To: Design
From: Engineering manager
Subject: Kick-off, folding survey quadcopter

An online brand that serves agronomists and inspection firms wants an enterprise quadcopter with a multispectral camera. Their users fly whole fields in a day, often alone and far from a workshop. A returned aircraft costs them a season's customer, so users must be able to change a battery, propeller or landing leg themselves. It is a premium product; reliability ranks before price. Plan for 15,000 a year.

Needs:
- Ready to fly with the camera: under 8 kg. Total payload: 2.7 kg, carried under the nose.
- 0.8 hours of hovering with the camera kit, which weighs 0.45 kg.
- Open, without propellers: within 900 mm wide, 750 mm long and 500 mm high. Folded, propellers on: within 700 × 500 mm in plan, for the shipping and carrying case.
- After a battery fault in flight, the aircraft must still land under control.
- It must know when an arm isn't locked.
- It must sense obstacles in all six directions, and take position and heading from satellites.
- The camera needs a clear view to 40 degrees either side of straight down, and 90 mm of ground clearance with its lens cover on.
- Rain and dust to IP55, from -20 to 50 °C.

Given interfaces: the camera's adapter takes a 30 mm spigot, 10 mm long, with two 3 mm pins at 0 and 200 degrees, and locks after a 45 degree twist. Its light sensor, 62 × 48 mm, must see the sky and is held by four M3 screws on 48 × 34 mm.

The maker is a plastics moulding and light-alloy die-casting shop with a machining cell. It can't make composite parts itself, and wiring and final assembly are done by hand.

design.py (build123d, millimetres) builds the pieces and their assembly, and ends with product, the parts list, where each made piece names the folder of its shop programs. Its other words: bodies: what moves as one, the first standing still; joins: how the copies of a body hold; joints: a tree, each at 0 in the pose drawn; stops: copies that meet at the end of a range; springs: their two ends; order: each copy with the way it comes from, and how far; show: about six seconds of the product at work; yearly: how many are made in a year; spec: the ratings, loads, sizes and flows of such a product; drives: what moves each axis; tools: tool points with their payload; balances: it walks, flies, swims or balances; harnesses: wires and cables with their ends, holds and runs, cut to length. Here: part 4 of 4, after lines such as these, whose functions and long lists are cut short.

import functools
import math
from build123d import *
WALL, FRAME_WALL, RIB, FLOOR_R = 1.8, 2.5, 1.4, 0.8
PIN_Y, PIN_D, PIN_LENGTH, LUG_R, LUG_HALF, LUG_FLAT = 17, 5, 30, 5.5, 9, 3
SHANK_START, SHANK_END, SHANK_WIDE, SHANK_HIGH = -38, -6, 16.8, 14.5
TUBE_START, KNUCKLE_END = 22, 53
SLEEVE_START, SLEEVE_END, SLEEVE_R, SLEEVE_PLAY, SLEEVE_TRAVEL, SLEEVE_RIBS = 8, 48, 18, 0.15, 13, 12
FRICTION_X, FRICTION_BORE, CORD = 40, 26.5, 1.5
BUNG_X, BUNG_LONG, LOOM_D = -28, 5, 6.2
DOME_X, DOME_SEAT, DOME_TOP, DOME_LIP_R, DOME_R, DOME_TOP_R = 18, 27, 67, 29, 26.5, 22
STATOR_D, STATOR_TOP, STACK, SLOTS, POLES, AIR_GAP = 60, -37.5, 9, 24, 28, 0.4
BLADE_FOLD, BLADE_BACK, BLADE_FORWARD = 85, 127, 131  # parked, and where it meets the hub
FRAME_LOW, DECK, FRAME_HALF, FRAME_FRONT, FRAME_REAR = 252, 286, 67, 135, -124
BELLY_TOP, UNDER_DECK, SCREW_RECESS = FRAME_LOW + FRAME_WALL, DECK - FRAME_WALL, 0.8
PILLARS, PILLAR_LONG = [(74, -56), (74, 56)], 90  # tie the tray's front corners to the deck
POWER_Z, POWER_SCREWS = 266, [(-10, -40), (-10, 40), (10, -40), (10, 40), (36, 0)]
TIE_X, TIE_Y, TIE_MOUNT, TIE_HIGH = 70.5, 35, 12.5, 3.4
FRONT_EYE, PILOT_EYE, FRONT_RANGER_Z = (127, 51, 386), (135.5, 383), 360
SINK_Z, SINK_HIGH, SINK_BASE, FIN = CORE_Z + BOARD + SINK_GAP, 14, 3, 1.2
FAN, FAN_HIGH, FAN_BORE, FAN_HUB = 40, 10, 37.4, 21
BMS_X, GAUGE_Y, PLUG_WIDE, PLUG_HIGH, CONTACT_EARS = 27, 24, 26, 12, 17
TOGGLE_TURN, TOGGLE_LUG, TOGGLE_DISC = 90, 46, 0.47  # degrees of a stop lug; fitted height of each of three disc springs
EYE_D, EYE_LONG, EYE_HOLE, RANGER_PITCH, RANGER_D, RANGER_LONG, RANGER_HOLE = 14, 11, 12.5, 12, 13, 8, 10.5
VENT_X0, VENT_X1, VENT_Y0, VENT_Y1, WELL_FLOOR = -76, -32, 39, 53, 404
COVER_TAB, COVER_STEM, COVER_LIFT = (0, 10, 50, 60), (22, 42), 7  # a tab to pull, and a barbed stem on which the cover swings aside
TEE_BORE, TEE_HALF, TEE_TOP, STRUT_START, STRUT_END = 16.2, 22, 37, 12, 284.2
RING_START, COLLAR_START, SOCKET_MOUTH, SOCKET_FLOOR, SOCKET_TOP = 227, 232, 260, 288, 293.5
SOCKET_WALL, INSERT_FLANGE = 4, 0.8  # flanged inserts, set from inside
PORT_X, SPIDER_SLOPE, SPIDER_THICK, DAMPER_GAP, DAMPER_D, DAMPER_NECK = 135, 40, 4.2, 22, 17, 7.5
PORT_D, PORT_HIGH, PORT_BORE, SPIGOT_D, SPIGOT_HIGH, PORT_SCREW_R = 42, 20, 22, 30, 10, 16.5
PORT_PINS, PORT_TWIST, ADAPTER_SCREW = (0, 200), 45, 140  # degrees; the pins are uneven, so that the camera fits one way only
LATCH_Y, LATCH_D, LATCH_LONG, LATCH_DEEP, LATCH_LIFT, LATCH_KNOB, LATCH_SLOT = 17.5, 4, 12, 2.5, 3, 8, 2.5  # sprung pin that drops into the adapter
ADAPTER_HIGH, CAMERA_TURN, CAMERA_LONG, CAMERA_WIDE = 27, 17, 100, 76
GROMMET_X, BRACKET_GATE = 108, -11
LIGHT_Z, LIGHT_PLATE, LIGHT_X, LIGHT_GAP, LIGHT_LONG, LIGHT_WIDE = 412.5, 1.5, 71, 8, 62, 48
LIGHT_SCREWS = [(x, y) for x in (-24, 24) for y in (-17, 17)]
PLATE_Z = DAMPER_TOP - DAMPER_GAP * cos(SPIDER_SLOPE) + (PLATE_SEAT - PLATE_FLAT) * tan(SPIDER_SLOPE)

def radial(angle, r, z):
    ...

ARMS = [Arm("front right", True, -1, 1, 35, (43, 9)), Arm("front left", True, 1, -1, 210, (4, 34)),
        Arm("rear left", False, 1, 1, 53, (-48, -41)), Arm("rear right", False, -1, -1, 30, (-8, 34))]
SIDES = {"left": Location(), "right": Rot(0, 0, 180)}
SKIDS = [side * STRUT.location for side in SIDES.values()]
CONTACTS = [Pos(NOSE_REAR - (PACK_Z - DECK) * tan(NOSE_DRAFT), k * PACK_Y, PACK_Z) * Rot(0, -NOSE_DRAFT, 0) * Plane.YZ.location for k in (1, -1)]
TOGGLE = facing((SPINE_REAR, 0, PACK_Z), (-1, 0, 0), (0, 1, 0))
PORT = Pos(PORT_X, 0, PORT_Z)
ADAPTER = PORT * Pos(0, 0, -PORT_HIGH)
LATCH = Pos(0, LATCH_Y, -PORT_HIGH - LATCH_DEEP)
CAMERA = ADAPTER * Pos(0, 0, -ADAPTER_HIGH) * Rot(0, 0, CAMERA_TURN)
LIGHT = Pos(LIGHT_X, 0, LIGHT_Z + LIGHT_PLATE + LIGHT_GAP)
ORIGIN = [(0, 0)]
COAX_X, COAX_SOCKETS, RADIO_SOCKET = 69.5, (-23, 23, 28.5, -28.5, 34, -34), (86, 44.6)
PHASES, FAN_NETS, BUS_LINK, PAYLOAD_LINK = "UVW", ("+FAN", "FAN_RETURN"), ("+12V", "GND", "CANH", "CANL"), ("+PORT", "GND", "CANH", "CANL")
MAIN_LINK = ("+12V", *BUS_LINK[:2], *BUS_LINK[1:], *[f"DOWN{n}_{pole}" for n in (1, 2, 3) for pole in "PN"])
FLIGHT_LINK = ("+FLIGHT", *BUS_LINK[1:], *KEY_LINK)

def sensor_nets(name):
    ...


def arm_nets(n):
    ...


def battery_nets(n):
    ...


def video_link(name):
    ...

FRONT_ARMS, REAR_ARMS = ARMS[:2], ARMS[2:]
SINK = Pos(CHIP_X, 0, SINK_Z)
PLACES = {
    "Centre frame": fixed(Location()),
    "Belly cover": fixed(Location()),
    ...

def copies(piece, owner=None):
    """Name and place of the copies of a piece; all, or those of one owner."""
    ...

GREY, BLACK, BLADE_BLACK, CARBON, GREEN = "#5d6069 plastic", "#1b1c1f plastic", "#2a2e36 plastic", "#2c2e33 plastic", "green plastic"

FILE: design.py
GREY_PAINT, BLACK_PAINT, DIE_CAST = "#5d6069 paint", "#1b1c1f paint", "aluminium A380"
ANODISED = BLACK_PAINT  # anodised black
MOTOR_NAME = "frameless brushless outrunner motor 6009, 130 KV, 48 V 700 W, 24 slots 28 poles, sensorless"
FAN_NAME = "axial fan 40 x 40 x 10, 12 V, 11 m3/h"
CAMERA_NAME = "five-band multispectral camera with port adapter, 12 V 7 W"
LIGHT_NAME = "downwelling light sensor 62 x 48, 5 V 1 W"


def made(material, finish):
    return {"material": material, "finish": finish}


def bought(name, material, finish, grams, threads=None):
    return {"bought": name, "material": material, "finish": finish, "grams": grams, **({"threads": threads} if threads else {})}


def spring(name, grams):
    return {**bought(name, "stainless spring steel 301", "stainless steel", grams), "flexible": True}


def standard(name, finish="blackened steel"):
    return {"bought": name, "material": "stainless steel 304", "finish": finish}


def tapped(spots, z0, z1, male=False):
    return [{"male": male, "d": 3, "pitch": 0.5, "from": [x, y, z0], "to": [x, y, z1]} for x, y in spots]


PIECES = {
    "Centre frame": made("PA6-GF30", GREY),
    "Belly cover": made("PA6-GF30", GREY),
    "Nose shell": made("ASA", GREY),
    "Spine": made("PA6-GF30", GREY),
    "Sensor tray": made("PC-ABS", BLACK),
    "Roof": made("ASA", GREY),
    "Left port cover": made("silicone", "#5b5e66 rubber"),
    "Right port cover": made("silicone", "#5b5e66 rubber"),
    "Power button": made("TPU", "#44474d rubber"),
    "Beacon lens": made("PC", "clear"),
    "Lamp window": made("PC", "clear"),
    "Lamp collimator": bought("collimating lens 9 x 6 for a 3535 emitter, 15 degrees", "PMMA", "clear", 0.3),
    "Vent filter": bought("open-cell filter foam 44 x 14 x 2, water-repellent", "foam", "black foam", 0.1),
    "Intake filter": bought("open-cell filter foam 57 x 13 x 2, water-repellent", "foam", "black foam", 0.1),
    "Nose gasket": bought("self-adhesive closed-cell foam tape 1.8 x 1 x 290", "EPDM foam", "black foam", 0.1),
    "Tray seal": bought("self-adhesive closed-cell foam tape 2 x 1.5 x 440", "EPDM foam", "black foam", 0.2),
    "Deck gasket": bought("self-adhesive closed-cell foam tape 2 x 1 x 185", "EPDM foam", "black foam", 0.1),
    "Drain hose": bought("silicone hose 5 x 7 x 93", "silicone", "white rubber", 2),
    "Spine screw": standard("TAPPING 2.9x9.5"),
    "Nose screw": standard("TAPPING 2.9x9.5"),
    "Tray pillar": bought("aluminium round standoff M3 x 90, tapped at both ends, outside 6", "aluminium", "aluminium", 5.2, tapped(ORIGIN, 0, 12) + tapped(ORIGIN, PILLAR_LONG, PILLAR_LONG - 12)),
    "Pillar screw, nylon patch": standard("ISO7380 M3x12"),
    "Belly screw": standard("TAPPING 2.9x9.5"),
    "Roof screw": standard("TAPPING 2.2x6.5"),
    "Vision camera": bought("sealed vision camera module 14 x 11, 3.3 V 0.2 W, with lead", "plastic", "#0c0c10 plastic", 3),
    "Infrared ranger": bought("infrared time-of-flight sensor 8 m, 3.3 V 0.1 W, with lead", "plastic", "#0c0c10 plastic", 3),
    "Pilot camera": bought("FPV camera module 1080p 142 degrees, 3.3 V 0.5 W, with lead", "plastic", "#0c0c10 plastic", 9),
    "Power board": made("FR4", GREEN),
    "Power board screw": standard("TAPPING 2.9x9.5"),
    "Radio board": made("FR4", GREEN),
    "Vision board": made("FR4", GREEN),
    "Board spacer": bought("aluminium round spacer M3 x 15, plain, outside 6", "aluminium", "aluminium", 0.8),
    "Stack screw": standard("TAPPING 2.9x25"),
    "Vision processor": bought("vision processor chip BGA-256 with stacked DRAM, 5 W", "plastic", BLACK, 1.5),
    "Chip thermal pad": bought("thermal pad 17 x 17 x 1.25", "silicone", "#8fa7c4 rubber", 1),
    "Heat sink": made("aluminium 6063-T6", "aluminium"),
    "Sink spacer": bought("aluminium round spacer M3 x 3, plain, outside 6", "aluminium", "aluminium", 0.2),
    "Sink screw": standard("ISO7380 M3x10"),
    "Fan frame": bought(FAN_NAME, "pbt, glass-filled", BLACK, 9.9),
    "Fan rotor": bought(FAN_NAME, "pbt, glass-filled", "dark grey plastic", 6.8),
    "Fan screw": standard("ISO7380 M3x16"),
    "Sensor hub board": made("FR4", GREEN),
    "Hub board screw": standard("TAPPING 2.2x6.5"),
    "Gel isolator": bought("self-adhesive gel isolator pad 7 x 7 x 4", "rubber", "#7fa8d0 rubber", 0.2),
    "Inertial carrier": made("zinc", "zinc"),
    "Flight controller board": made("FR4", GREEN),
    "Flight board screw": standard("ISO4762 M2x6"),
    "Contact block": bought("battery blade connector, 5 poles, 60 V 40 A", "nylon and plated copper", BLACK, 12, tapped([(-CONTACT_EARS, 0), (CONTACT_EARS, 0)], WALL, WALL + 4.5)),
    "Contact gasket": bought("self-adhesive soft closed-cell foam tape 3.5 x 4 x 125", "EPDM foam", "black foam", 0.2),
    "Contact screw": standard("ISO7380 M3x6"),
    "Battery inner shell": made("PC V0", BLACK),
    "Battery outer shell": made("PC V0", BLACK),
    "Battery cells": bought("lithium-ion pouch cell stack 12S, 44.76 V 6.6 Ah, with thermistor", "lithium cells", "aluminium", 1180),
    "Cell face foam": bought("self-adhesive polyurethane foam pad 120 x 66 x 13", "foam", "black foam", 4),
    "Cell edge foam": bought("self-adhesive polyurethane foam pad 120 x 50 x 6", "foam", "black foam", 2.2),
    "Cell end foam": bought("self-adhesive polyurethane foam pad 66 x 50 x 6", "foam", "black foam", 1.2),
    "Vent membrane": bought("self-adhesive vent membrane 5 x 0.3 on a polyester carrier", "PET", "white plastic", 0.01),
    "Battery management board": made("FR4", GREEN),
    "Battery socket": bought("battery blade socket, 5 poles, 60 V 40 A", "nylon and plated copper", BLACK, 8),
    "Gauge key": made("TPU", "#b8bcc0 rubber"),
    "Battery toggle": made("PA6-GF30", "#34363b plastic"),
    "Toggle pad": made("rubber EPDM", "black rubber"),
    "Toggle insert": {"bought": "INSERT M3x6"},
    "Toggle shim": bought("shim washer DIN 988, 4 x 8 x 0.5", "stainless spring steel 301", "stainless steel", 0.15),
    "Toggle spring": spring("disc spring DIN 2093 A, 8 x 4.2 x 0.4, 210 N", 0.11),
    "Toggle screw, thread lock": bought("shoulder screw 4 x 8, M3, 12.9", "alloy steel 12.9", "blackened steel", 1.9, tapped(ORIGIN, -1.5, -7, True)),
    "Front hinge root": made(DIE_CAST, GREY_PAINT),
    "Left rear hinge root": made(DIE_CAST, GREY_PAINT),
    "Right rear hinge root": made(DIE_CAST, GREY_PAINT),
    "Upper root screw, thread lock": standard("ISO7380 M3x6"),
    "Lower root screw, thread lock": standard("ISO7380 M3x6"),
    "Hinge pin": {"bought": "ISO2338 5x30", "material": "stainless steel 304"},
    "Lock sensor": bought("potted Hall switch sensor 3.3 V, with leads", "plastic", BLACK, 0.3),
    "Knuckle": made(DIE_CAST, BLACK_PAINT),
    "Hinge bush": bought("flanged plain bush 5 x 7 x 5, flange 11, plastic", "filled pa6 with solid lubricant", "dark grey plastic", 0.22),
    "Hinge spring": spring("disc spring DIN 2093 A, 10 x 5.2 x 0.5, 0.75 high, 330 N", 0.22),
    "Sleeve O-ring": {"bought": "ORING 26.5x1.5", "material": "rubber EPDM"},
    "Lock sleeve": made("PA6-GF30", BLACK),
    "Guide screw, thread lock": standard("ISO4026 M3x8"),
    "Lock magnet": {"bought": "MAGNET 3x6"},
    "Tube key pin": {"bought": "ISO2338 2x5", "material": "stainless steel 304"},
    "Front arm tube": bought("roll-wrapped carbon fibre tube 22 x 19.6 x 283", "carbon fibre", CARBON, 34),
    "Rear arm tube": bought("roll-wrapped carbon fibre tube 22 x 19.6 x 248", "carbon fibre", CARBON, 30),
    "Motor pod": made(DIE_CAST, BLACK_PAINT),
    "Clamp cap": made(DIE_CAST, BLACK_PAINT),
    "Clamp screw, thread lock": standard("ISO4762 M3x12"),
    "Motor base": made(DIE_CAST, BLACK_PAINT),
    "Motor screw, thread lock": standard("ISO7380 M3x8"),
    "Phase lead grommet": bought("oval rubber grommet for a 12 x 6 slot in a 2.5 wall", "silicone", "black rubber", 0.2),
    "Stator": bought(MOTOR_NAME, "electrical steel", "steel", 84),
    "Winding": bought(MOTOR_NAME, "copper", "copper", 44),
    "Rotor yoke": bought(MOTOR_NAME, "steel", BLACK_PAINT, 32),
    "Rotor magnets": bought(MOTOR_NAME, "NdFeB", "nickel", 22),
    "Bearing outer ring": {"bought": "BEARING 698"},
    "Bearing inner ring": {"bought": "BEARING 698"},
    "Bearing spacer": made("aluminium 6061-T6", "aluminium"),
    "Bearing spring": spring("wave spring washer 15.8 x 18.7 x 0.2, for a 19 mm bore, 20 N", 0.13),
    "Motor bell": made(DIE_CAST, BLACK_PAINT),
    "Motor shaft": made("stainless steel 303", "stainless steel"),
    "Bell screw, thread lock": standard("ISO7380 M3x5"),
    "Shaft washer": bought("plain washer 3.2 x 10 x 1", "stainless steel 304", "stainless steel", 0.55),
    "Shaft screw, thread lock": standard("ISO7380 M3x6"),
    "Speed controller board": made("FR4", GREEN),
    "Controller thermal pad": bought("thermal pad 19 x 23 x 1.25", "silicone", "#8fa7c4 rubber", 1),
    "Controller screw, thread lock": standard("ISO4762 M2x5"),
    "Lamp header": bought("right-angle pin header 4 x 2.0", "brass", "brass", 0.2),
    "Bulk capacitor": bought("hybrid polymer capacitor 150 uF 63 V, 10 x 16, ripple 4 A", "aluminium", "aluminium", 1.9),
    "Capacitor bed": bought("bead of neutral-cure silicone adhesive", "silicone", "white rubber", 0.15),
    "Mast antenna board": made("FR4", GREEN),
    "Tower antenna board": made("FR4", GREEN),
    "Antenna mast": made("ASA", BLACK),
    "Antenna tower": made("ASA", BLACK),
    "Tower foam": bought("slit foam block 27 x 9 x 7", "EPDM foam", "black foam", 0.2),
    "Mast screw": standard("ISO7380 M3x8"),
    "Lamp lens": made("PC", "clear"),
    "Satellite antenna": bought("multi-band RTK helix antenna 36 x 34, U.FL socket", "plastic", "#c8a060 plastic", 14),
    "Antenna cap": made("ASA", BLACK),
    "Antenna cap screw": standard("TAPPING 2.2x6.5"),
    "Hub plate": made("aluminium 6061-T6", ANODISED),
    "Pivot bush": {**made("aluminium 6061-T6", ANODISED), "set": True},
    "Blade washer": bought("PTFE friction washer 8.2 x 16 x 0.5", "PTFE", "dark grey plastic", 0.16),
    "Blade spring": spring("wave spring washer 8 x 14 x 0.15, for 8 mm shaft, 25 N", 0.12),
    "Propeller blade CCW": made("PA6-GF30", BLADE_BLACK),
    "Propeller blade CW": made("PA6-GF30", BLADE_BLACK),
    "Propeller screw, thread lock": standard("ISO7380 M3x16"),
    "Skid socket": made(DIE_CAST, GREY_PAINT),
    "Socket insert": bought("flanged heat-set insert M3 x 4.8, knurled, flange 6.4", "brass", "brass", 0.35, tapped(ORIGIN, -SOCKET_WALL, INSERT_FLANGE)),
    "Socket screw, thread lock": standard("ISO7380 M3x10"),
    "Bayonet pin": {"bought": "ISO2338 3x6", "material": "stainless steel 304"},
    "Skid strut": bought("roll-wrapped carbon fibre tube 22 x 19.6 x 272", "carbon fibre", CARBON, 33),
    "Strut plug": made("aluminium 6061-T6", "aluminium"),
    "Skid collar": made("PA6-GF30", "#34363b plastic"),
    "Collar cushion": bought("closed-cell foam washer 21.2 x 24.8 x 3", "EPDM foam", "black foam", 0.1),
    "Strut ring": made("PA6-GF30", BLACK),
    "Skid tee": made("PA6-GF30", "#34363b plastic"),
    "Foot tube": bought("roll-wrapped carbon fibre tube 16 x 14 x 316", "carbon fibre", CARBON, 23),
    "Foot cap": made("rubber EPDM", "black rubber"),
    "Payload bracket": made(DIE_CAST, BLACK_PAINT),
    "Bracket screw": standard("TAPPING 2.9x13"),
    "Tie mount": bought("self-adhesive cable tie mount 12.5 x 12.5", "plastic PA66", BLACK, 0.3),
    "Tube bung": bought("split foam rubber cable grommet 20 x 6 x 5", "rubber EPDM", "black rubber", 0.5),  # drawn as squeezed between tube and loom
    "Belly grommet": bought("rubber grommet 9 x 12 for a 2.5 wall", "rubber EPDM", "black rubber", 0.6),
    "Damper": bought("hollow gimbal damper ball 17 x 22 with pull tail", "silicone", "black rubber", 3.5),
    "Damper tether": {**bought("wire rope 1 x 95, nylon-coated, with ferrule, 300 N", "stainless steel 304", BLACK, 0.5), "flexible": True},
    "Payload plate": made(DIE_CAST, BLACK_PAINT),
    "Payload port": made("aluminium 6061-T6", ANODISED),
    "Port screw, thread lock": standard("ISO7380 M3x10"),
    "Port pin": {"bought": "ISO2338 3x6", "material": "stainless steel 304"},
    "Port lock pin": made("stainless steel 303", "stainless steel"),
    "Port lock knob, thread lock": standard("ISO4762 M2x6"),
    "Port lock spring": made("stainless steel 304", "stainless steel"),
    "Port contacts": bought("spring contact connector insert 22, 17 V 4 A", "plastic", BLACK, 6),
    "Camera adapter": bought(CAMERA_NAME, "aluminium", BLACK_PAINT, 50, [{"male": False, "d": 3, "pitch": 0.5, **{end: list(radial(ADAPTER_SCREW, d / 2, -SPIGOT_HIGH / 2).position) for end, d in (("from", PORT_D), ("to", SPIGOT_D))}}]),
    "Adapter lock screw": standard("ISO4026 M3x6"),
    "Camera back": bought(CAMERA_NAME, "aluminium", "#33363d paint", 30),
    "Camera case": bought(CAMERA_NAME, "aluminium", "#a50f35 paint", 200),
    "Camera front": bought(CAMERA_NAME, "aluminium", "#e8e4e4 paint", 90),
    "Camera lens cover": bought(CAMERA_NAME, "plastic", "#e6dadc plastic", 30),
    "Light sensor bracket": made("aluminium 5052-H32", ANODISED),
    "Light bracket screw": standard("TAPPING 2.9x9.5", "stainless steel"),
    "Light sensor spacer": bought("aluminium round spacer M3 x 8, plain, outside 6", "aluminium", ANODISED, 0.4),
    "Light sensor screw": standard("ISO7380 M3x14"),
    "Light sensor base": bought(LIGHT_NAME, "aluminium", "#e8e8ea paint", 29, tapped(LIGHT_SCREWS, 0, 6)),
    "Light sensor top": bought(LIGHT_NAME, "plastic", "#30343c plastic", 20),
}
for piece_name, entry in PIECES.items():
    if "bought" not in entry:
        entry["folder"] = piece_name.lower().replace(" ", "_")


# ---------------------------------------------------------------- bodies, joints, joins and order

def named(owner, *pieces):
    return [name for piece in pieces for name, _ in copies(piece, owner)]


def one(owner, *pieces):
    return named(owner, *pieces)[0]


def point(frame, x=0, y=0, z=0):
    return [round(v, 3) for v in (frame * Pos(x, y, z)).position]


def way(frame, x=0, y=0, z=0):
    return [round(v, 6) for v in (frame * Pos(x, y, z)).position - frame.position]


def joined(owner, pieces, to, how):
    return [[name, to, how] for name in named(owner, *pieces)]


UP, DOWN, OUT, BACK = (0, 0, 1), (0, 0, -1), (1, 0, 0), (-1, 0, 0)


def fit(owner, piece, side=UP, travel=30, which=slice(None)):
    """Steps that bring the copies of a piece from one side of their own frames."""
    steps = {}
    for name, at in copies(piece, owner)[which]:
        steps.setdefault(tuple(v + 0 for v in way(at, *side)), []).append(name)
    return [{"put": names, "from": list(start), "travel": travel} for start, names in steps.items()]


def put(names, start=None, travel=30):
    return [{"put": names, **({"from": list(start), "travel": travel} if start else {})}]


def group(name, steps, start, travel):
    return [{"group": name, "steps": steps}, *put(["@" + name], start, travel)]


ROOTS = ("Front hinge root", "Left rear hinge root", "Right rear hinge root")
TUBES, BLADES = ("Front arm tube", "Rear arm tube"), ("Propeller blade CCW", "Propeller blade CW")
AERIALS, MASTS = ("Mast antenna board", "Tower antenna board"), ("Antenna mast", "Antenna tower")
CAMERA_PIECES = ("Camera adapter", "Camera back", "Camera case", "Camera front", "Camera lens cover")
CELL_FOAMS = ("Cell face foam", "Cell edge foam", "Cell end foam")
bodies = {"airframe": ["Centre frame-1"], "toggle": named(None, "Battery toggle", "Toggle pad"), "port lock": named(None, "Port lock pin", "Port lock knob, thread lock"), "fan": ["Fan rotor-1"]}
joints = [{"name": "battery lock", "type": "hinge", "on": "airframe", "moves": "toggle", "at": point(TOGGLE), "axis": way(TOGGLE, z=1), "range": [0, TOGGLE_TURN], "holds_by": ["Toggle shim-1", "Battery toggle-1"]},
          {"name": "cooling fan", "type": "hinge", "on": "airframe", "moves": "fan", "at": point(SINK, z=SINK_HIGH), "axis": list(UP)},
          {"name": "port lock", "type": "slide", "on": "airframe", "moves": "port lock", "at": point(PORT * LATCH, z=LATCH_KNOB), "axis": list(UP), "range": [0, LATCH_LIFT]}]
springs = [{"copy": "Port lock spring-1", "from": ["port lock", point(PORT * LATCH, z=LATCH_LONG)], "to": ["airframe", point(PORT, y=LATCH_Y)]}]
stops = [{"joint": "battery lock", "at": angle, "between": ["Battery toggle-1", "Spine-1"]} for angle in (0, TOGGLE_TURN)]
stops += [{"joint": "port lock", "at": lift, "between": ["Port lock knob, thread lock-1", "Payload port-1"]} for lift in (0, LATCH_LIFT)]
joins = [*[j for place, seat in (("tray", "Sensor tray-1"), ("up", "Sensor tray-1"), ("nose", "Nose shell-1"), ("belly", "Belly cover-1")) for j in joined(place, ["Vision camera", "Infrared ranger"], seat, "glue")],
         *joined("roof", ["Beacon lens", "Lamp window"], "Roof-1", "glue"), *joined("belly", ["Beacon lens", "Lamp window"], "Belly cover-1", "glue"),
         *joined(None, ["Vent filter", "Intake filter", "Power button"], "Roof-1", "glue"),
         ["Nose gasket-1", "Nose shell-1", "glue"], ["Tray seal-1", "Sensor tray-1", "glue"], ["Drain hose-1", "Nose shell-1", "press"], *joined(None, ["Toggle pad"], "Battery toggle-1", "glue"),
         ["Deck gasket-1", "Centre frame-1", "glue"], *joined(None, ["Contact gasket"], "Nose shell-1", "glue"),
         *joined("roof", ["Lamp collimator"], "Sensor hub board-1", "glue"), *joined("belly", ["Lamp collimator"], "Power board-1", "glue"), *joined(None, ["Damper tether"], "Payload bracket-1", "tie"),
         *joined(None, ["Gel isolator"], "Sensor tray-1", "glue"), *joined(None, ["Gel isolator"], "Inertial carrier-1", "glue"),
         *joined(None, ["Socket insert"], "Centre frame-1", "press"), ["Toggle insert-1", "Spine-1", "press"],  # knurled and set hot
         *joined(None, ["Damper"], "Payload bracket-1", "snap"), *joined(None, ["Damper"], "Payload plate-1", "snap"),
         ["Pilot camera-1", "Nose shell-1", "glue"], *joined(None, ["Port pin"], "Payload port-1", "press"), ["Belly grommet-1", "Belly cover-1", "snap"], ["Port contacts-1", "Payload port-1", "glue"],
         ["Vision processor-1", "Vision board-1", "solder"], ["Chip thermal pad-1", "Heat sink-1", "glue"]]
drives = []


def parked(arm):  # for folding; the rear blades stay pointing outward
    turns = [(90 - 12 * arm.hand if arm.front else 270) - arm.stopped, BLADE_FOLD - arm.swung[0], -BLADE_FOLD - arm.swung[1]]
    return dict(zip((f"{arm.name} {joint}" for joint in ("rotor", "blade 1", "blade 2")), turns))


def unlocked(arm):
    return {f"{arm.name} lock.turn": -90, f"{arm.name} lock.slide": SLEEVE_TRAVEL}


def folded(arms):
    return {f"{arm.name} fold": arm.fold for arm in arms}


def add_arm(arm):
    a = arm.name
    root, knuckle, sleeve, base, bell, shaft = one(a, *ROOTS), *named(a, "Knuckle", "Lock sleeve", "Motor base", "Motor bell", "Motor shaft")
    bodies[f"{a} arm"] = named(a, "Knuckle", "Hinge bush", "Tube key pin", "Sleeve O-ring", *TUBES, "Tube bung", "Motor pod", "Clamp cap", "Clamp screw, thread lock", "Motor base",
                               "Motor screw, thread lock", "Stator", "Winding", "Bearing outer ring", "Bearing spring", "Phase lead grommet", "Speed controller board", "Controller thermal pad",
                               "Controller screw, thread lock", "Bulk capacitor", "Capacitor bed", "Lamp header", *AERIALS, *MASTS, "Mast screw", "Tower foam", "Lamp lens", "Satellite antenna", "Antenna cap", "Antenna cap screw")
    bodies[f"{a} sleeve"] = named(a, "Lock sleeve", "Guide screw, thread lock", "Lock magnet")
    bodies[f"{a} rotor"] = named(a, "Motor bell", "Rotor yoke", "Rotor magnets", "Motor shaft", "Bell screw, thread lock", "Bearing inner ring", "Bearing spacer", "Shaft washer",
                                 "Shaft screw, thread lock", "Hub plate", "Pivot bush", "Blade washer", "Blade spring", "Propeller screw, thread lock")
    first = [rear for rear in REAR_ARMS if arm.front and rear.side == arm.side]  # the rear arm folds before the front one
    ready = {joint: value for one_arm in (*first, arm) for joint, value in {**parked(one_arm), **unlocked(one_arm)}.items()}
    joints.extend([
        {"name": f"{a} fold", "type": "hinge", "on": "airframe", "moves": f"{a} arm", "at": point(arm.hinge, y=PIN_Y), "axis": way(arm.hinge, z=1), "range": [0, arm.fold],
         "after": {**ready, **folded(first)}, "holds_by": [sleeve, root]},
        {"name": f"{a} lock", "type": "turn-slide", "on": f"{a} arm", "moves": f"{a} sleeve", "at": point(arm.hinge, FRICTION_X), "axis": way(arm.hinge, 1),
         "range": {"turn": [-90, 0], "slide": [0, SLEEVE_TRAVEL]}, "after": {f"{a} lock.turn": -90}, "holds_by": [one(a, "Sleeve O-ring"), sleeve]},
        {"name": f"{a} rotor", "type": "hinge", "on": f"{a} arm", "moves": f"{a} rotor", "at": point(arm.pod, z=STATOR_TOP), "axis": way(arm.pod, z=1)}])
    for k, blade in enumerate(named(a, *BLADES)):
        bodies[f"{a} blade {k + 1}"] = [blade]
        joints.append({"name": f"{a} blade {k + 1}", "type": "hinge", "on": f"{a} rotor", "moves": f"{a} blade {k + 1}", "at": point(arm.blades[k]), "axis": way(arm.pod, z=1),
                       "range": sorted(arm.hand * end - arm.swung[k] for end in (-BLADE_BACK, BLADE_FORWARD)), "holds_by": [named(a, "Blade washer")[k], blade]})
    stowed = [one(a, *TUBES), one(first[0].name, "Lock sleeve")] if first else [one(a, "Antenna cap"), "Nose shell-1"]  # folded, it lies alongside the body
    stops.extend([{"joint": f"{a} fold", "at": 0, "between": [knuckle, root]}, {"joint": f"{a} fold", "at": arm.fold, "between": stowed}])
    drives.append({"joint": f"{a} rotor", "by": named(a, "Stator", "Rotor magnets"), "rated": 0.8, "peak": 1.3, "speed": 4500 * 6})
    joins.extend([*joined(a, ["Hinge pin"], root, "press"), *joined(a, ["Lock sensor"], root, "glue"), *joined(a, ["Hinge bush", "Tube key pin"], knuckle, "press"), *joined(a, TUBES, knuckle, "glue"),
                  *joined(a, ["Tie mount"], "Centre frame-1", "glue"), *joined(a, ["Phase lead grommet"], base, "snap"), *joined(a, ["Tube bung"], one(a, *TUBES), "press"),
                  *joined(a, ["Lock magnet"], sleeve, "glue"), *joined(a, ["Motor pod", "Clamp cap"], one(a, *TUBES), "clamp"), [named(a, "Bearing outer ring")[1], base, "press"],
                  [*named(a, "Bulk capacitor", "Speed controller board"), "solder"], *joined(a, ["Bulk capacitor", "Speed controller board"], one(a, "Capacitor bed"), "glue"),
                  *[join for plate in named(a, "Hub plate") for join in joined(a, ["Pivot bush"], plate, "stake")],
                  *joined(a, ["Stator", "Controller thermal pad"], base, "glue"), *joined(a, ["Rotor yoke"], bell, "glue"), *joined(a, ["Motor bell"], shaft, "press"),
                  *joined(a, ["Speed controller board", *AERIALS], one(a, "Lamp header"), "solder"), *joined(a, ["Lamp lens", "Tower foam", "Satellite antenna"], one(a, *MASTS), "glue")])


def add_side(side, skid):
    hand = 1 if side == "left" else -1
    bodies[f"{side} skid"] = named(side, "Skid strut", "Strut plug", "Collar cushion", "Strut ring", "Skid tee", "Foot tube", "Foot cap")
    bodies[f"{side} port cover"] = named(None, f"{side.title()} port cover")
    bodies[f"{side} collar"] = named(side, "Skid collar")
    bodies[f"{side} battery"] = named(side, "Battery inner shell", "Battery outer shell", "Battery cells", "Battery management board", "Battery socket", "Gauge key", "Vent membrane", *CELL_FOAMS)
    joints.extend([
        {"name": f"{side} skid", "type": "slide", "on": "airframe", "moves": f"{side} skid", "at": point(skid, z=STRUT_END), "axis": way(skid, z=-1), "range": [0, 40], "comes_out": True, "lifted": True, "after": {f"{side} collar": -90}},
        {"name": f"{side} collar", "type": "hinge", "on": f"{side} skid", "moves": f"{side} collar", "at": point(skid, z=SOCKET_MOUTH), "axis": way(skid, z=1), "range": [-90, 0],
         "holds_by": named(side, "Collar cushion", "Skid collar")},
        {"name": f"{side} port cover", "type": "turn-slide", "on": "airframe", "moves": f"{side} port cover", "at": [COVER_STEM[0], hand * COVER_STEM[1], WELL_FLOOR], "axis": list(UP),
         "range": {"slide": [0, COVER_LIFT], "turn": sorted((0, -90 * hand))}, "after": {f"{side} port cover.slide": COVER_LIFT}, "holds_by": [*bodies[f"{side} port cover"], "Roof-1"]},
        {"name": f"{side} battery", "type": "slide", "on": "airframe", "moves": f"{side} battery", "at": point(PLACES["Battery cells"][side][0]), "axis": list(BACK), "range": [0, 170], "comes_out": True,
         "after": {"battery lock": TOGGLE_TURN}}])
    stops.extend([{"joint": f"{side} skid", "at": 0, "between": named(side, "Strut plug", "Skid socket")}, {"joint": f"{side} battery", "at": 0, "between": named(side, "Battery socket", "Contact block")},
                  *[{"joint": f"{side} collar", "at": angle, "between": named(side, "Skid collar", "Bayonet pin")} for angle in (-90, 0)]])
    joins.extend([*joined(side, ["Strut plug", "Strut ring", "Skid tee"], one(side, "Skid strut"), "glue"), *joined(side, ["Skid tee", "Foot cap"], one(side, "Foot tube"), "glue"),
                  [*named(side, "Bayonet pin", "Skid socket"), "press"], [*named(side, "Battery outer shell", "Battery inner shell"), "weld"], *joined(side, ["Battery cells", "Gauge key", "Vent membrane"], one(side, "Battery inner shell"), "glue"),
                  *joined(side, CELL_FOAMS, one(side, "Battery cells"), "glue"),
                  *joined(side, ["Battery cells", "Battery socket"], one(side, "Battery management board"), "solder")])


for each in ARMS:
    add_arm(each)
for each in zip(SIDES, SKIDS):
    add_side(*each)


def motor_steps(arm):
    a, up, down = arm.name, way(arm.pod, *UP), way(arm.pod, *DOWN)
    upper, lower = zip(named(a, "Bearing outer ring"), named(a, "Bearing inner ring"))
    bell = put(named(a, "Motor bell")) + fit(a, "Motor shaft") + fit(a, "Bell screw, thread lock") + put(named(a, "Rotor yoke", "Rotor magnets"), up)
    aerial = put(named(a, "Lamp header")) + put(named(a, *AERIALS), way(arm.pod, *BACK), 10)
    controller = put(named(a, "Speed controller board")) + fit(a, "Capacitor bed") + fit(a, "Bulk capacitor") + group(f"{a} aerial", aerial, up, 10)
    return (put(named(a, "Motor base")) + fit(a, "Phase lead grommet") + fit(a, "Bearing spring") + put(list(upper), up) + fit(a, "Bearing spacer", DOWN) + put(list(lower), down)
            + put(named(a, "Stator", "Winding"), down) + group(f"{a} bell", bell, down, 30) + fit(a, "Shaft washer") + fit(a, "Shaft screw, thread lock") + fit(a, "Controller thermal pad")
            + group(f"{a} controller", controller, up, 30) + fit(a, "Controller screw, thread lock") + fit(a, "Motor pod", UP, 120) + fit(a, "Motor screw, thread lock"))

def arm_steps(arm):
    a, out = arm.name, way(arm.stub, *OUT)
    root = put(named(a, *ROOTS)) + fit(a, "Lock sensor", OUT)
    sleeve = put(named(a, "Lock sleeve")) + fit(a, "Lock magnet", DOWN, 10)
    return group(f"{a} arm", put(named(a, "Knuckle")) + fit(a, "Hinge bush", UP, 20) + fit(a, "Hinge spring", UP, 20) + fit(a, "Tube key pin") + fit(a, "Sleeve O-ring") + put(named(a, *TUBES), out, 40)
                 + group(f"{a} root", root, way(arm.stub, *BACK), 30) + fit(a, "Hinge pin", UP, 40) + group(f"{a} sleeve", sleeve, out, arm.reach) + fit(a, "Guide screw, thread lock") + fit(a, "Tube bung")
                 + group(f"{a} motor", motor_steps(arm), way(arm.pod, *DOWN), 110) + fit(a, "Clamp cap") + fit(a, "Clamp screw, thread lock"), out, 50) + fit(a, "Upper root screw, thread lock")


def mast_steps(arm):
    a = arm.name
    return (group(f"{a} mast", put(named(a, *MASTS)) + fit(a, "Lamp lens"), way(arm.pod, *UP), 120) + fit(a, "Mast screw", UP, 20)
            + fit(a, "Tower foam") + fit(a, "Satellite antenna") + fit(a, "Antenna cap", UP, 50) + fit(a, "Antenna cap screw", UP, 15))


def propeller_steps(arm):
    a, (upper, lower) = arm.name, named(arm.name, "Hub plate")
    hub = (put([lower]) + fit(a, "Pivot bush") + fit(a, "Blade spring") + fit(a, "Blade washer", which=slice(2, 4)) + put(named(a, *BLADES), way(arm.pod, *UP))
           + fit(a, "Blade washer", which=slice(2)) + put([upper], way(arm.pod, *UP)))
    return group(f"{a} propeller", hub, way(arm.pod, *DOWN), 30) + fit(a, "Propeller screw, thread lock")


def skid_steps(side, skid):
    leg = (put(named(side, "Skid tee")) + fit(side, "Foot tube", UP, 200) + fit(side, "Foot cap", DOWN) + fit(side, "Skid strut") + fit(side, "Strut ring", UP, 70)
           + fit(side, "Skid collar", UP, 70) + fit(side, "Collar cushion", UP, 70) + fit(side, "Strut plug") + put(named(side, "Skid socket"), way(skid, *UP), 50) + fit(side, "Bayonet pin"))
    return group(f"{side} skid", leg, way(SIDES[side], y=1), 40) + fit(side, "Socket screw, thread lock")


def battery_steps(side):
    core = put(named(side, "Battery management board")) + fit(side, "Battery socket", OUT) + fit(side, "Battery cells", BACK) + [step for foam in CELL_FOAMS for step in fit(side, foam, DOWN)]
    pack = (put(named(side, "Battery inner shell")) + fit(side, "Vent membrane", UP, 50) + group(f"{side} cells", core, way(PLACES["Battery cells"][side][0], *UP), 50)
            + fit(side, "Gauge key", (0, 1, 0), 40) + fit(side, "Battery outer shell", UP, 50))
    return group(f"{side} battery", pack, BACK, 180)


def vision_steps():
    sink = put(["Heat sink-1"]) + fit(None, "Chip thermal pad", DOWN) + put(["Fan frame-1", "Fan rotor-1"], UP) + fit(None, "Fan screw")
    return group("vision computer", put(["Vision board-1"]) + fit(None, "Vision processor") + fit(None, "Sink spacer") + group("cooler", sink, UP, 30) + fit(None, "Sink screw"), UP, 110)


def tray_steps():
    """The tray's screws stay in the open, so that it lifts off with all that it carries."""
    sensors = [name for place in ("tray", "up") for name in named(place, "Vision camera", "Infrared ranger")]
    return (fit(None, "Drain hose", UP, 120) + fit(None, "Sensor tray", UP, 80) + fit(None, "Sensor hub board") + fit(None, "Hub board screw") + fit("roof", "Lamp collimator") + put(sensors, UP)
            + fit(None, "Gel isolator") + fit(None, "Inertial carrier") + fit(None, "Flight controller board") + fit(None, "Flight board screw")
            + fit("tray", "Spine screw") + fit("tail", "Spine screw") + fit("tray", "Pillar screw, nylon patch") + fit(None, "Tray seal") + fit(None, "Nose gasket"))


def cover_steps():
    roof = put(["Roof-1"]) + fit(None, "Power button", DOWN) + [s for piece in ("Beacon lens", "Lamp window") for s in fit("roof", piece)] + fit(None, "Vent filter") + fit(None, "Intake filter")
    belly = put(["Belly cover-1"]) + put(named("belly", "Vision camera", "Infrared ranger"), UP) + put(named("belly", "Beacon lens", "Lamp window"), DOWN) + fit(None, "Belly grommet")
    return (group("roof", roof, UP, 40) + fit(None, "Roof screw") + put(named(None, "Left port cover", "Right port cover"), UP)
            + group("belly", belly, DOWN, 25) + fit(None, "Lower root screw, thread lock") + fit(None, "Belly screw"))


def payload_steps():
    camera = {"put": named(None, *CAMERA_PIECES), "from": list(DOWN), "travel": 30, "turn": {"at": point(ADAPTER), "axis": list(UP), "angle": -PORT_TWIST}}
    port = (put(["Payload port-1"]) + fit(None, "Port pin") + fit(None, "Port contacts", DOWN) + [camera] + fit(None, "Port lock pin") + fit(None, "Port lock knob, thread lock")
            + fit(None, "Port lock spring") + fit(None, "Payload plate", UP, 60) + fit(None, "Port screw, thread lock"))
    light = put(named(None, "Light sensor base", "Light sensor top")) + fit(None, "Light sensor spacer", DOWN) + fit(None, "Light sensor bracket", DOWN) + fit(None, "Light sensor screw")
    return (group("bracket", put(["Payload bracket-1"]) + fit(None, "Damper", DOWN, 20), DOWN, 20) + fit(None, "Bracket screw") + group("port", port, DOWN, 40)
            + [{"put": named(None, "Damper tether"), "in_place": "tied"}] + fit(None, "Adapter lock screw", UP, 10) + group("light sensor", light, UP, 30) + fit(None, "Light bracket screw"))


order = (put(["Centre frame-1"]) + fit(None, "Socket insert", UP, 10) + fit(None, "Tie mount") + group("spine", put(["Spine-1"]) + fit(None, "Toggle insert"), UP, 30) + fit("deck", "Spine screw")
         + fit(None, "Deck gasket") + group("nose", put(["Nose shell-1"]) + fit(None, "Contact block") + fit(None, "Contact screw") + fit(None, "Contact gasket"), UP, 100) + fit(None, "Nose screw")
         + fit(None, "Tray pillar", UP, 120) + fit("deck", "Pillar screw, nylon patch")
         + fit(None, "Power board", DOWN) + fit(None, "Power board screw") + fit("belly", "Lamp collimator") + fit(None, "Radio board", UP, 120)
         + [step for steps in (arm_steps, mast_steps) for arm in ARMS for step in steps(arm)]
         + fit(None, "Board spacer", UP, 110) + vision_steps() + fit(None, "Stack screw", UP, 115)
         + fit("nose", "Vision camera") + fit("nose", "Infrared ranger") + fit(None, "Pilot camera", DOWN) + tray_steps()
         + [step for each in zip(SIDES, SKIDS) for step in skid_steps(*each)] + cover_steps() + payload_steps()
         + [step for arm in ARMS for step in propeller_steps(arm)] + [step for side in SIDES for step in battery_steps(side)]
         + group("toggle", put(["Battery toggle-1"]) + fit(None, "Toggle pad", DOWN, 10), BACK, 30)
         + fit(None, "Toggle shim") + [step for disc in named(None, "Toggle spring") for step in put([disc], BACK)] + fit(None, "Toggle screw, thread lock"))


# ---------------------------------------------------------------- wiring
# Rails  VBAT    44.8 V (52.8 full), 14 A in the hover, 60 A peak: two packs side by side, each with a 40 A fuse and a two-way switch in its plus,
#                so that braking rotors charge the cells; a 20 A fuse for each arm on the power board
#        +12V    converter on the power board, 2.5 A fuse at its outlet: vision board, and behind fuses of their own hub (1 A), radio (0.75 A) and fan (0.25 A)
# +13V6   converter on the power board, 1 A fuse at its outlet: payload port, camera and light sensor
#        +FLIGHT the flight controller's own lead, fed by both converters, each through a 0.5 A fuse and a diode
#        +4V, +3V3, +1V2, +0V9  made on each board, for its own lamps, chips and sensors
# On and off    the roof's button pulls KEY low, over the middle blade of both packs; that wakes them, and they precharge the bus and close their switches
# CAN           500 kbit/s, a resonator at each node; it ends in 120 ohms on the flight and hub boards
# Motors        each on the speed controller in its pod (16 A peak, sensorless): phase leads, and the arm's harness (AWG16 pair, twisted CAN pair)
# Fan           low-side switch on the vision board: fan lead
# Lock sensors  inputs of the power board: a branch of the arm's harness
# Cameras and rangers  roof to the hub board, nose to the vision board, belly to the power board: each by its own lead
# Antennas      four link and two satellite antennas: coax through the arms to the radio board
# Stop          no button on board; the hand controller's command reaches the speed controllers over CAN

COLOURS = {"GND": "black", "CANH": "yellow", "CANL": "green", "_P": "white", "_N": "blue", "TO_SENSOR": "black", "FROM_SENSOR": "red", "PULSE": "black", "SHUTTER": "red"}
COAX, LABEL = {"kind": "1.13 coax", "d": 1.13}, {"keyed": "a label on the lead"}


def socket_of(board, number, **more):
    return {"board": board, "ref": f"J{number}", **more}


def end_on(copy, frame, at, out, by="lead", **more):
    return {"on": copy, "by": by, "at": point(frame, *at), "out": way(frame, *out), **more}


def colour(net):
    return "red" if net[0] == "+" else COLOURS.get(net) or COLOURS.get(net[-2:], "grey")


def lead(name, after, start, end, nets, length, points=(), size="AWG28", cover="twisted", amps=0.1, branch=None):
    """Wires from pin to pin between two ends. branch: the name that the supply has at the start, behind its fuse."""
    wires = [[f"{branch}>{net}" if branch and net == nets[0] else net, f"a.{pin}", f"b.{pin}", f"{size} {colour(net)}", amps] for pin, net in enumerate(nets, 1)]
    via = ["a", length, *map(list, points), "b"]
    return {"name": name, "after": after, "ends": {"a": start, "b": end}, "runs": [{"via": via, "cover": cover} if cover else via], "wires": wires}


def arm_harness(n, arm):
    a, side, end = arm.name, arm.side, 1 if arm.front else -1
    esc = one(a, "Speed controller board")
    ends = {"supply": socket_of("Power board-1", n), "signals": socket_of("Power board-1", n + 4), "link": socket_of("Radio board-1", n, exit=list(BACK), **LABEL),
            "bridge": socket_of(esc, 1), "bus": socket_of(esc, 3), "aerial": socket_of(one(a, *AERIALS), 2, exit=way(arm.pod, y=1)),
            "lock": end_on(one(a, "Lock sensor"), arm.hinge, (2, -8, 0), BACK, row=way(arm.hinge, *UP), pitch=1)}
    holds = {"tie": {"tie": one(a, "Tie mount"), "at": [end * TIE_X, side * TIE_Y, UNDER_DECK - TIE_HIGH - 3.6], "along": [end, 0, 0]},
             "tip": {"by": one(a, "Tube bung"), "at": point(arm.pod, BUNG_X), "along": way(arm.pod, *OUT)}}
    through_arm = [point(arm.stub, SHANK_START), point(arm.hinge, 0, 2), point(arm.stub, KNUCKLE_END)]
    runs = [["supply", 33, "tie"], ["signals", 45, "tie"], {"via": ["lock", 100, point(arm.hinge, SHANK_START, -7), "tie"], "cover": "sleeve"},
            {"via": ["tie", 390 if arm.front else 360, *through_arm, "tip"], "cover": "braid"}, ["tip", 55, "bridge"], ["tip", 60, "bus"], ["tip", 50, "aerial"]]
    wires = [["GND>RETURN", "supply.1", "bridge.1", "AWG16 silicone black", 9], [f"ARM{n}>VBAT", "supply.2", "bridge.2", "AWG16 silicone red", 9]]
    wires += [[net, f"signals.{pin + 2}", f"lock.{pin}", f"AWG28 {colour(net)}", 0.05] for pin, net in enumerate(arm_nets(n)[2:], 1)]
    pair = [[net, str(pin), str(pin), colour(net), 0.05] for pin, net in enumerate(arm_nets(n)[:2], 1)]
    cables = [{**COAX, "from": "link", "to": "aerial"}, {"kind": "2x0.08 twisted pair", "d": 1.6, "from": "signals", "to": "bus", "cores": pair}]
    if arm.front:
        runs.append(["tie", 50, [55, side * 27, 284], "link"])
    else:
        ends.update(receiver=socket_of("Radio board-1", n + 2, exit=list(BACK), **LABEL),
                    sky=end_on(one(a, "Satellite antenna"), arm.pod, (8, 4, DOME_SEAT), DOWN, "U.FL", exit=way(arm.pod, y=-1)))
        holds["tape"] = {"by": "tape", "on": "Power board-1", "at": [0, side * 20, POWER_Z - 1.2], "along": list(OUT)}
        runs += [["tie", 85, [-44, side * 20, 265], "tape"], ["tip", 110, "sky"],
                 *[["tape", 95, [38, side * y, 266], [54, side * y, 284], plug] for plug, y in (("link", 24), ("receiver", 26))]]
        cables.append({**COAX, "from": "receiver", "to": "sky"})
    return {"name": f"{a} arm", "after": f"@{a} arm", "ends": ends, "holds": holds, "runs": runs, "wires": wires, "cables": cables}


def phase_leads(arm):
    esc = one(arm.name, "Speed controller board")
    winding = end_on(one(arm.name, "Winding"), arm.pod, (-26.5, 0, STATOR_TOP + 2.5), UP, row=way(arm.pod, y=1), pitch=2.6)
    return lead(f"{arm.name} phases", f"@{arm.name} controller", winding, socket_of(esc, 2), PHASES, 36, [point(arm.pod, -20, 0, -17.5)], "AWG18 silicone", None, 10)


def battery_lead(n, side, k):
    """The block's two outer tags carry the current, the inner ones the pack's data and the power key. In both bays plus lies toward the spine."""
    block, frame = one(side, "Contact block"), CONTACTS[n - 1]
    ends = {"tags": end_on(block, frame, (0, -PLUG_HIGH / 2, 8.8), (0, -1, 0), "solder", row=[0, -k, 0], pitch=8), "data": end_on(block, frame, (-k * PLUG_WIDE / 2, 0, 8.8), (-k, 0, 0), "solder"),
            "inlet": socket_of("Power board-1", n + 8), "bus": socket_of("Power board-1", n + 10, **LABEL)}
    wires = [["GND", "tags.1", "inlet.1", "AWG12 silicone black", 18], ["VBAT", "tags.2", "inlet.2", "AWG12 silicone red", 18],
             *[[net, f"data.{pin}", f"bus.{pin}", "AWG28 grey", 0.01] for pin, net in enumerate(battery_nets(n), 1)]]
    return [{"name": f"{side} battery", "after": "Power board-1", "ends": {key: ends[key] for key in ("tags", "inlet")}, "runs": [["tags", 47, "inlet"]], "wires": wires[:2]},
            lead(f"{side} battery data", "Power board-1", ends["data"], ends["bus"], battery_nets(n), 75, [(47.5, k * 8, 305), (46.5, k * 7, 284)])]


def sensor_lead(place, piece, k, board, number, net, length, at, out, points=(), after=None):
    name, frame = copies(piece, place)[k]
    return lead(f"{name} lead", after or name, end_on(name, frame, at, out), socket_of(board, 20 + number, **LABEL), sensor_nets(f"{net}{number}"), length, points, "AWG32 PTFE")


def sensor_leads():
    eye, ranger, hub, back = "Vision camera", "Infrared ranger", "Sensor hub board-1", (0, 0, -EYE_LONG)
    roof = [*[("tray", eye, k, (75, 27)[k // 2], back, DOWN) for k in range(4)], *[("tray", eye, k, 44, (side * EYE_D / 2, 0, -7), (side, 0, 0)) for k, side in ((4, 1), (5, -1))],
            *[("tray", ranger, k, length, (x, 3, -RANGER_LONG), DOWN) for k, (x, length) in enumerate(((-9, 30), (-9, 30), (10, 60)))],
            *[("up", eye, k, 24, (EYE_D / 2, 0, -8), OUT) for k in (0, 1)], ("up", ranger, 0, 24, (0, -RANGER_D / 2, -6), (0, -1, 0))]
    nose = [*[("nose", eye, k, 80, (-3 * side, 0, -EYE_LONG), DOWN, [(106, side * 45, 376)]) for k, side in enumerate((1, -1))],
            ("nose", ranger, 0, 50, (-5, 0, -RANGER_LONG), DOWN), (None, "Pilot camera", 0, 70, (5, -6, -12), DOWN)]
    belly = [*[("belly", eye, k, 90, (EYE_D / 2, 0, -8), OUT, (), "@roof") for k in (0, 1)], ("belly", ranger, 0, 90, (0, RANGER_D / 2, -6), (0, 1, 0), (), "@roof")]
    return [sensor_lead(*row[:3], board, number, net, *row[3:])
            for rows, board, net in ((roof, hub, "ROOF"), (nose, "Vision board-1", "FRONT"), (belly, "Power board-1", "DOWN")) for number, row in enumerate(rows, 1)]


def flight_link(hub):
    """Straight from the power board to the flight controller; the power key's pair goes on to the hub board."""
    flight = "Flight controller board-1"
    ends = {"a": socket_of("Power board-1", 15), "b": socket_of(flight, 1, after=flight), "key": socket_of(hub, 2, after=hub)}
    pins = [*[f"b.{pin}" for pin in range(1, 5)], "key.1", "key.2"]
    wires = [[net + ">+12V" * (pin == 1), f"a.{pin}", to, f"AWG28 {colour(net)}", 0.1] for pin, (net, to) in enumerate(zip(FLIGHT_LINK, pins), 1)]
    runs = [{"via": ["a", 150, [53, -20, 290], [57, -22, 365], [52, -18, 398], "fork"], "cover": "twisted"}, ["fork", 16, "b"], {"via": ["fork", 44, [14, -12, 404], "key"], "cover": "twisted"}]
    return {"name": "flight link", "after": "@vision computer", "ends": ends, "holds": {"fork": {"at": [39, -17, 404], "along": list(BACK)}}, "runs": runs, "wires": wires}


def board_links():
    vision, hub, stacked = "Vision board-1", "Sensor hub board-1", "@vision computer"
    fan = end_on("Fan frame-1", SINK, (-6, -FAN / 2, SINK_HIGH + 3), (0, -1, 0))
    return [lead("main link", stacked, socket_of("Power board-1", 13), socket_of(vision, 1), MAIN_LINK, 100, [(52, -1, 305), (62, -17, 333)], cover="braid", amps=0.8, branch="+MAIN"),
            lead("radio link", stacked, socket_of(vision, 2), socket_of("Radio board-1", 7), video_link("LINK"), 29, [(RADIO_SOCKET[0], 60, 306)], amps=0.3, branch="+RADIO"),
            lead("roof link", stacked, socket_of(vision, 3), socket_of(hub, 1, after=hub), video_link("HUB"), 140, [(57, 20, 365), (50, 17, 398), (20, 14, 402)], amps=0.6, branch="+HUB"),
            flight_link(hub),
            lead("fan lead", "@cooler", fan, socket_of(vision, 4), FAN_NETS, 20)]


def payload_leads():
    side = (0, -1, 0)
    port = end_on("Port contacts-1", PORT, (0, 0, 2 - PORT_HIGH), UP, "JST GH 4", row=[0, 1, 0], **LABEL)
    panel = [end_on("Camera front-1", CAMERA, (x, 0.5 - CAMERA_WIDE / 2, z), side, f"JST GH {pins}", row=way(CAMERA, *OUT), **LABEL) for x, z, pins in ((17, -23, 4), (29, -15, 6))]
    adapter = end_on("Camera adapter-1", ADAPTER, (0, -24, -17), side, "JST GH 4", row=list(OUT), **LABEL)
    sensor = end_on("Light sensor base-1", LIGHT, (-LIGHT_LONG / 2, -5, 4), BACK, "JST GH 6", row=[0, 1, 0])
    light = lead("light sensor lead", "Light bracket screw-1", panel[1], sensor, ("+5V", "TO_SENSOR", "FROM_SENSOR", "PULSE", "SHUTTER", "GND"), None, size="AWG30 PTFE", amps=0.2)
    light["holds"] = {"roof": {"by": "tape", "on": "Light sensor bracket-1", "at": [97, -37, LIGHT_Z + 3], "along": [-0.6, 0.8, 0]},
                      "cheek": {"by": "tape", "on": "Nose shell-1", "at": [109, -64, FRONT_EYE[2]], "along": list(UP)},  # clear of the folded arm
                      "nose": {"by": "tape", "on": "Nose shell-1", "at": [113.2, -51.8, 332], "along": list(UP)},
                      "deck": {"by": "tape", "on": "Centre frame-1", "at": [FRAME_FRONT + 1.3, -44, 274], "along": list(UP)}}
    light["runs"] = [["a", 150, [184, -46, 176], [168, -36, 215], [143, -44, 250], "deck"], ["deck", 70, [127, -50, 294], "nose", 57, "cheek", 50, [106, -56, 410], "roof"],
                     {"via": ["roof", 105, [60, -32, 417], [27, -22, 423], "b"], "cover": "sleeve"}]
    payload = lead("payload lead", "@roof", socket_of("Power board-1", 14, **LABEL), port, PAYLOAD_LINK, None, size="AWG26", amps=0.7)
    payload["holds"] = {"deck": {"by": "tape", "on": "Centre frame-1", "at": [94, 0, UNDER_DECK - 1.7], "along": list(OUT)}}
    payload["runs"] = [["a", 34, "deck"], {"via": ["deck", 135, [116, 0, 272], [GROMMET_X, 0, FRAME_LOW], [PORT_X - 3, 0, PLATE_Z + 3], "b"], "cover": "sleeve"}]
    return [payload, lead("camera lead", "Adapter lock screw-1", adapter, panel[0], ("+12V", "GND", "TRIGGER", "FIX"), 90, [(142, -52, 172), (158, -60, 156)], "AWG26", "sleeve", 0.6), light]


harnesses = [*[arm_harness(n, arm) for n, arm in enumerate(ARMS, 1)], *map(phase_leads, ARMS), *battery_lead(1, "left", 1), *battery_lead(2, "right", -1),
             *board_links(), *sensor_leads(), *payload_leads()]

# ---------------------------------------------------------------- the product

RUN = 1440
show = [{"light": True, "seconds": 0.3},
        {"move": {f"{arm.name} blade {k + 1}": -arm.swung[k] for arm in ARMS for k in (0, 1)}, "seconds": 0.5},
        {"move": {"cooling fan": RUN, **{f"{arm.name} rotor": arm.hand * RUN + parked(arm)[f"{arm.name} rotor"] for arm in ARMS}}, "seconds": 3, "steady": True},
        {"move": {**{joint: angle for arm in ARMS for joint, angle in parked(arm).items() if "blade" in joint}, **{f"{arm.name} lock.turn": -90 for arm in ARMS}}, "seconds": 0.7},
        {"move": {f"{arm.name} lock.slide": SLEEVE_TRAVEL for arm in ARMS}, "seconds": 0.3},
        {"move": folded(REAR_ARMS), "seconds": 1},
        {"move": folded(FRONT_ARMS), "seconds": 1}]

product = {
    "name": "Folding survey quadcopter drone with multispectral camera",
    "yearly": 15000,
    "pieces": PIECES,
    "bodies": bodies,
    "joins": joins,
    "joints": joints,
    "stops": stops,
    "springs": springs,
    "drives": drives,
    "tools": [{"on": "Payload port-1", "at": point(ADAPTER), "payload_kg": 2.7}],
    "balances": True,
    "harnesses": harnesses,
    "order": order,
    "show": show,
    "spec": {"grams": 6470 + 450, "volts": 44.76, "watts": 620, "run_hours": 0.8, "celsius": [-20, 50], "rpm": 2800, "use": "outdoor"},  # aircraft and camera kit
}
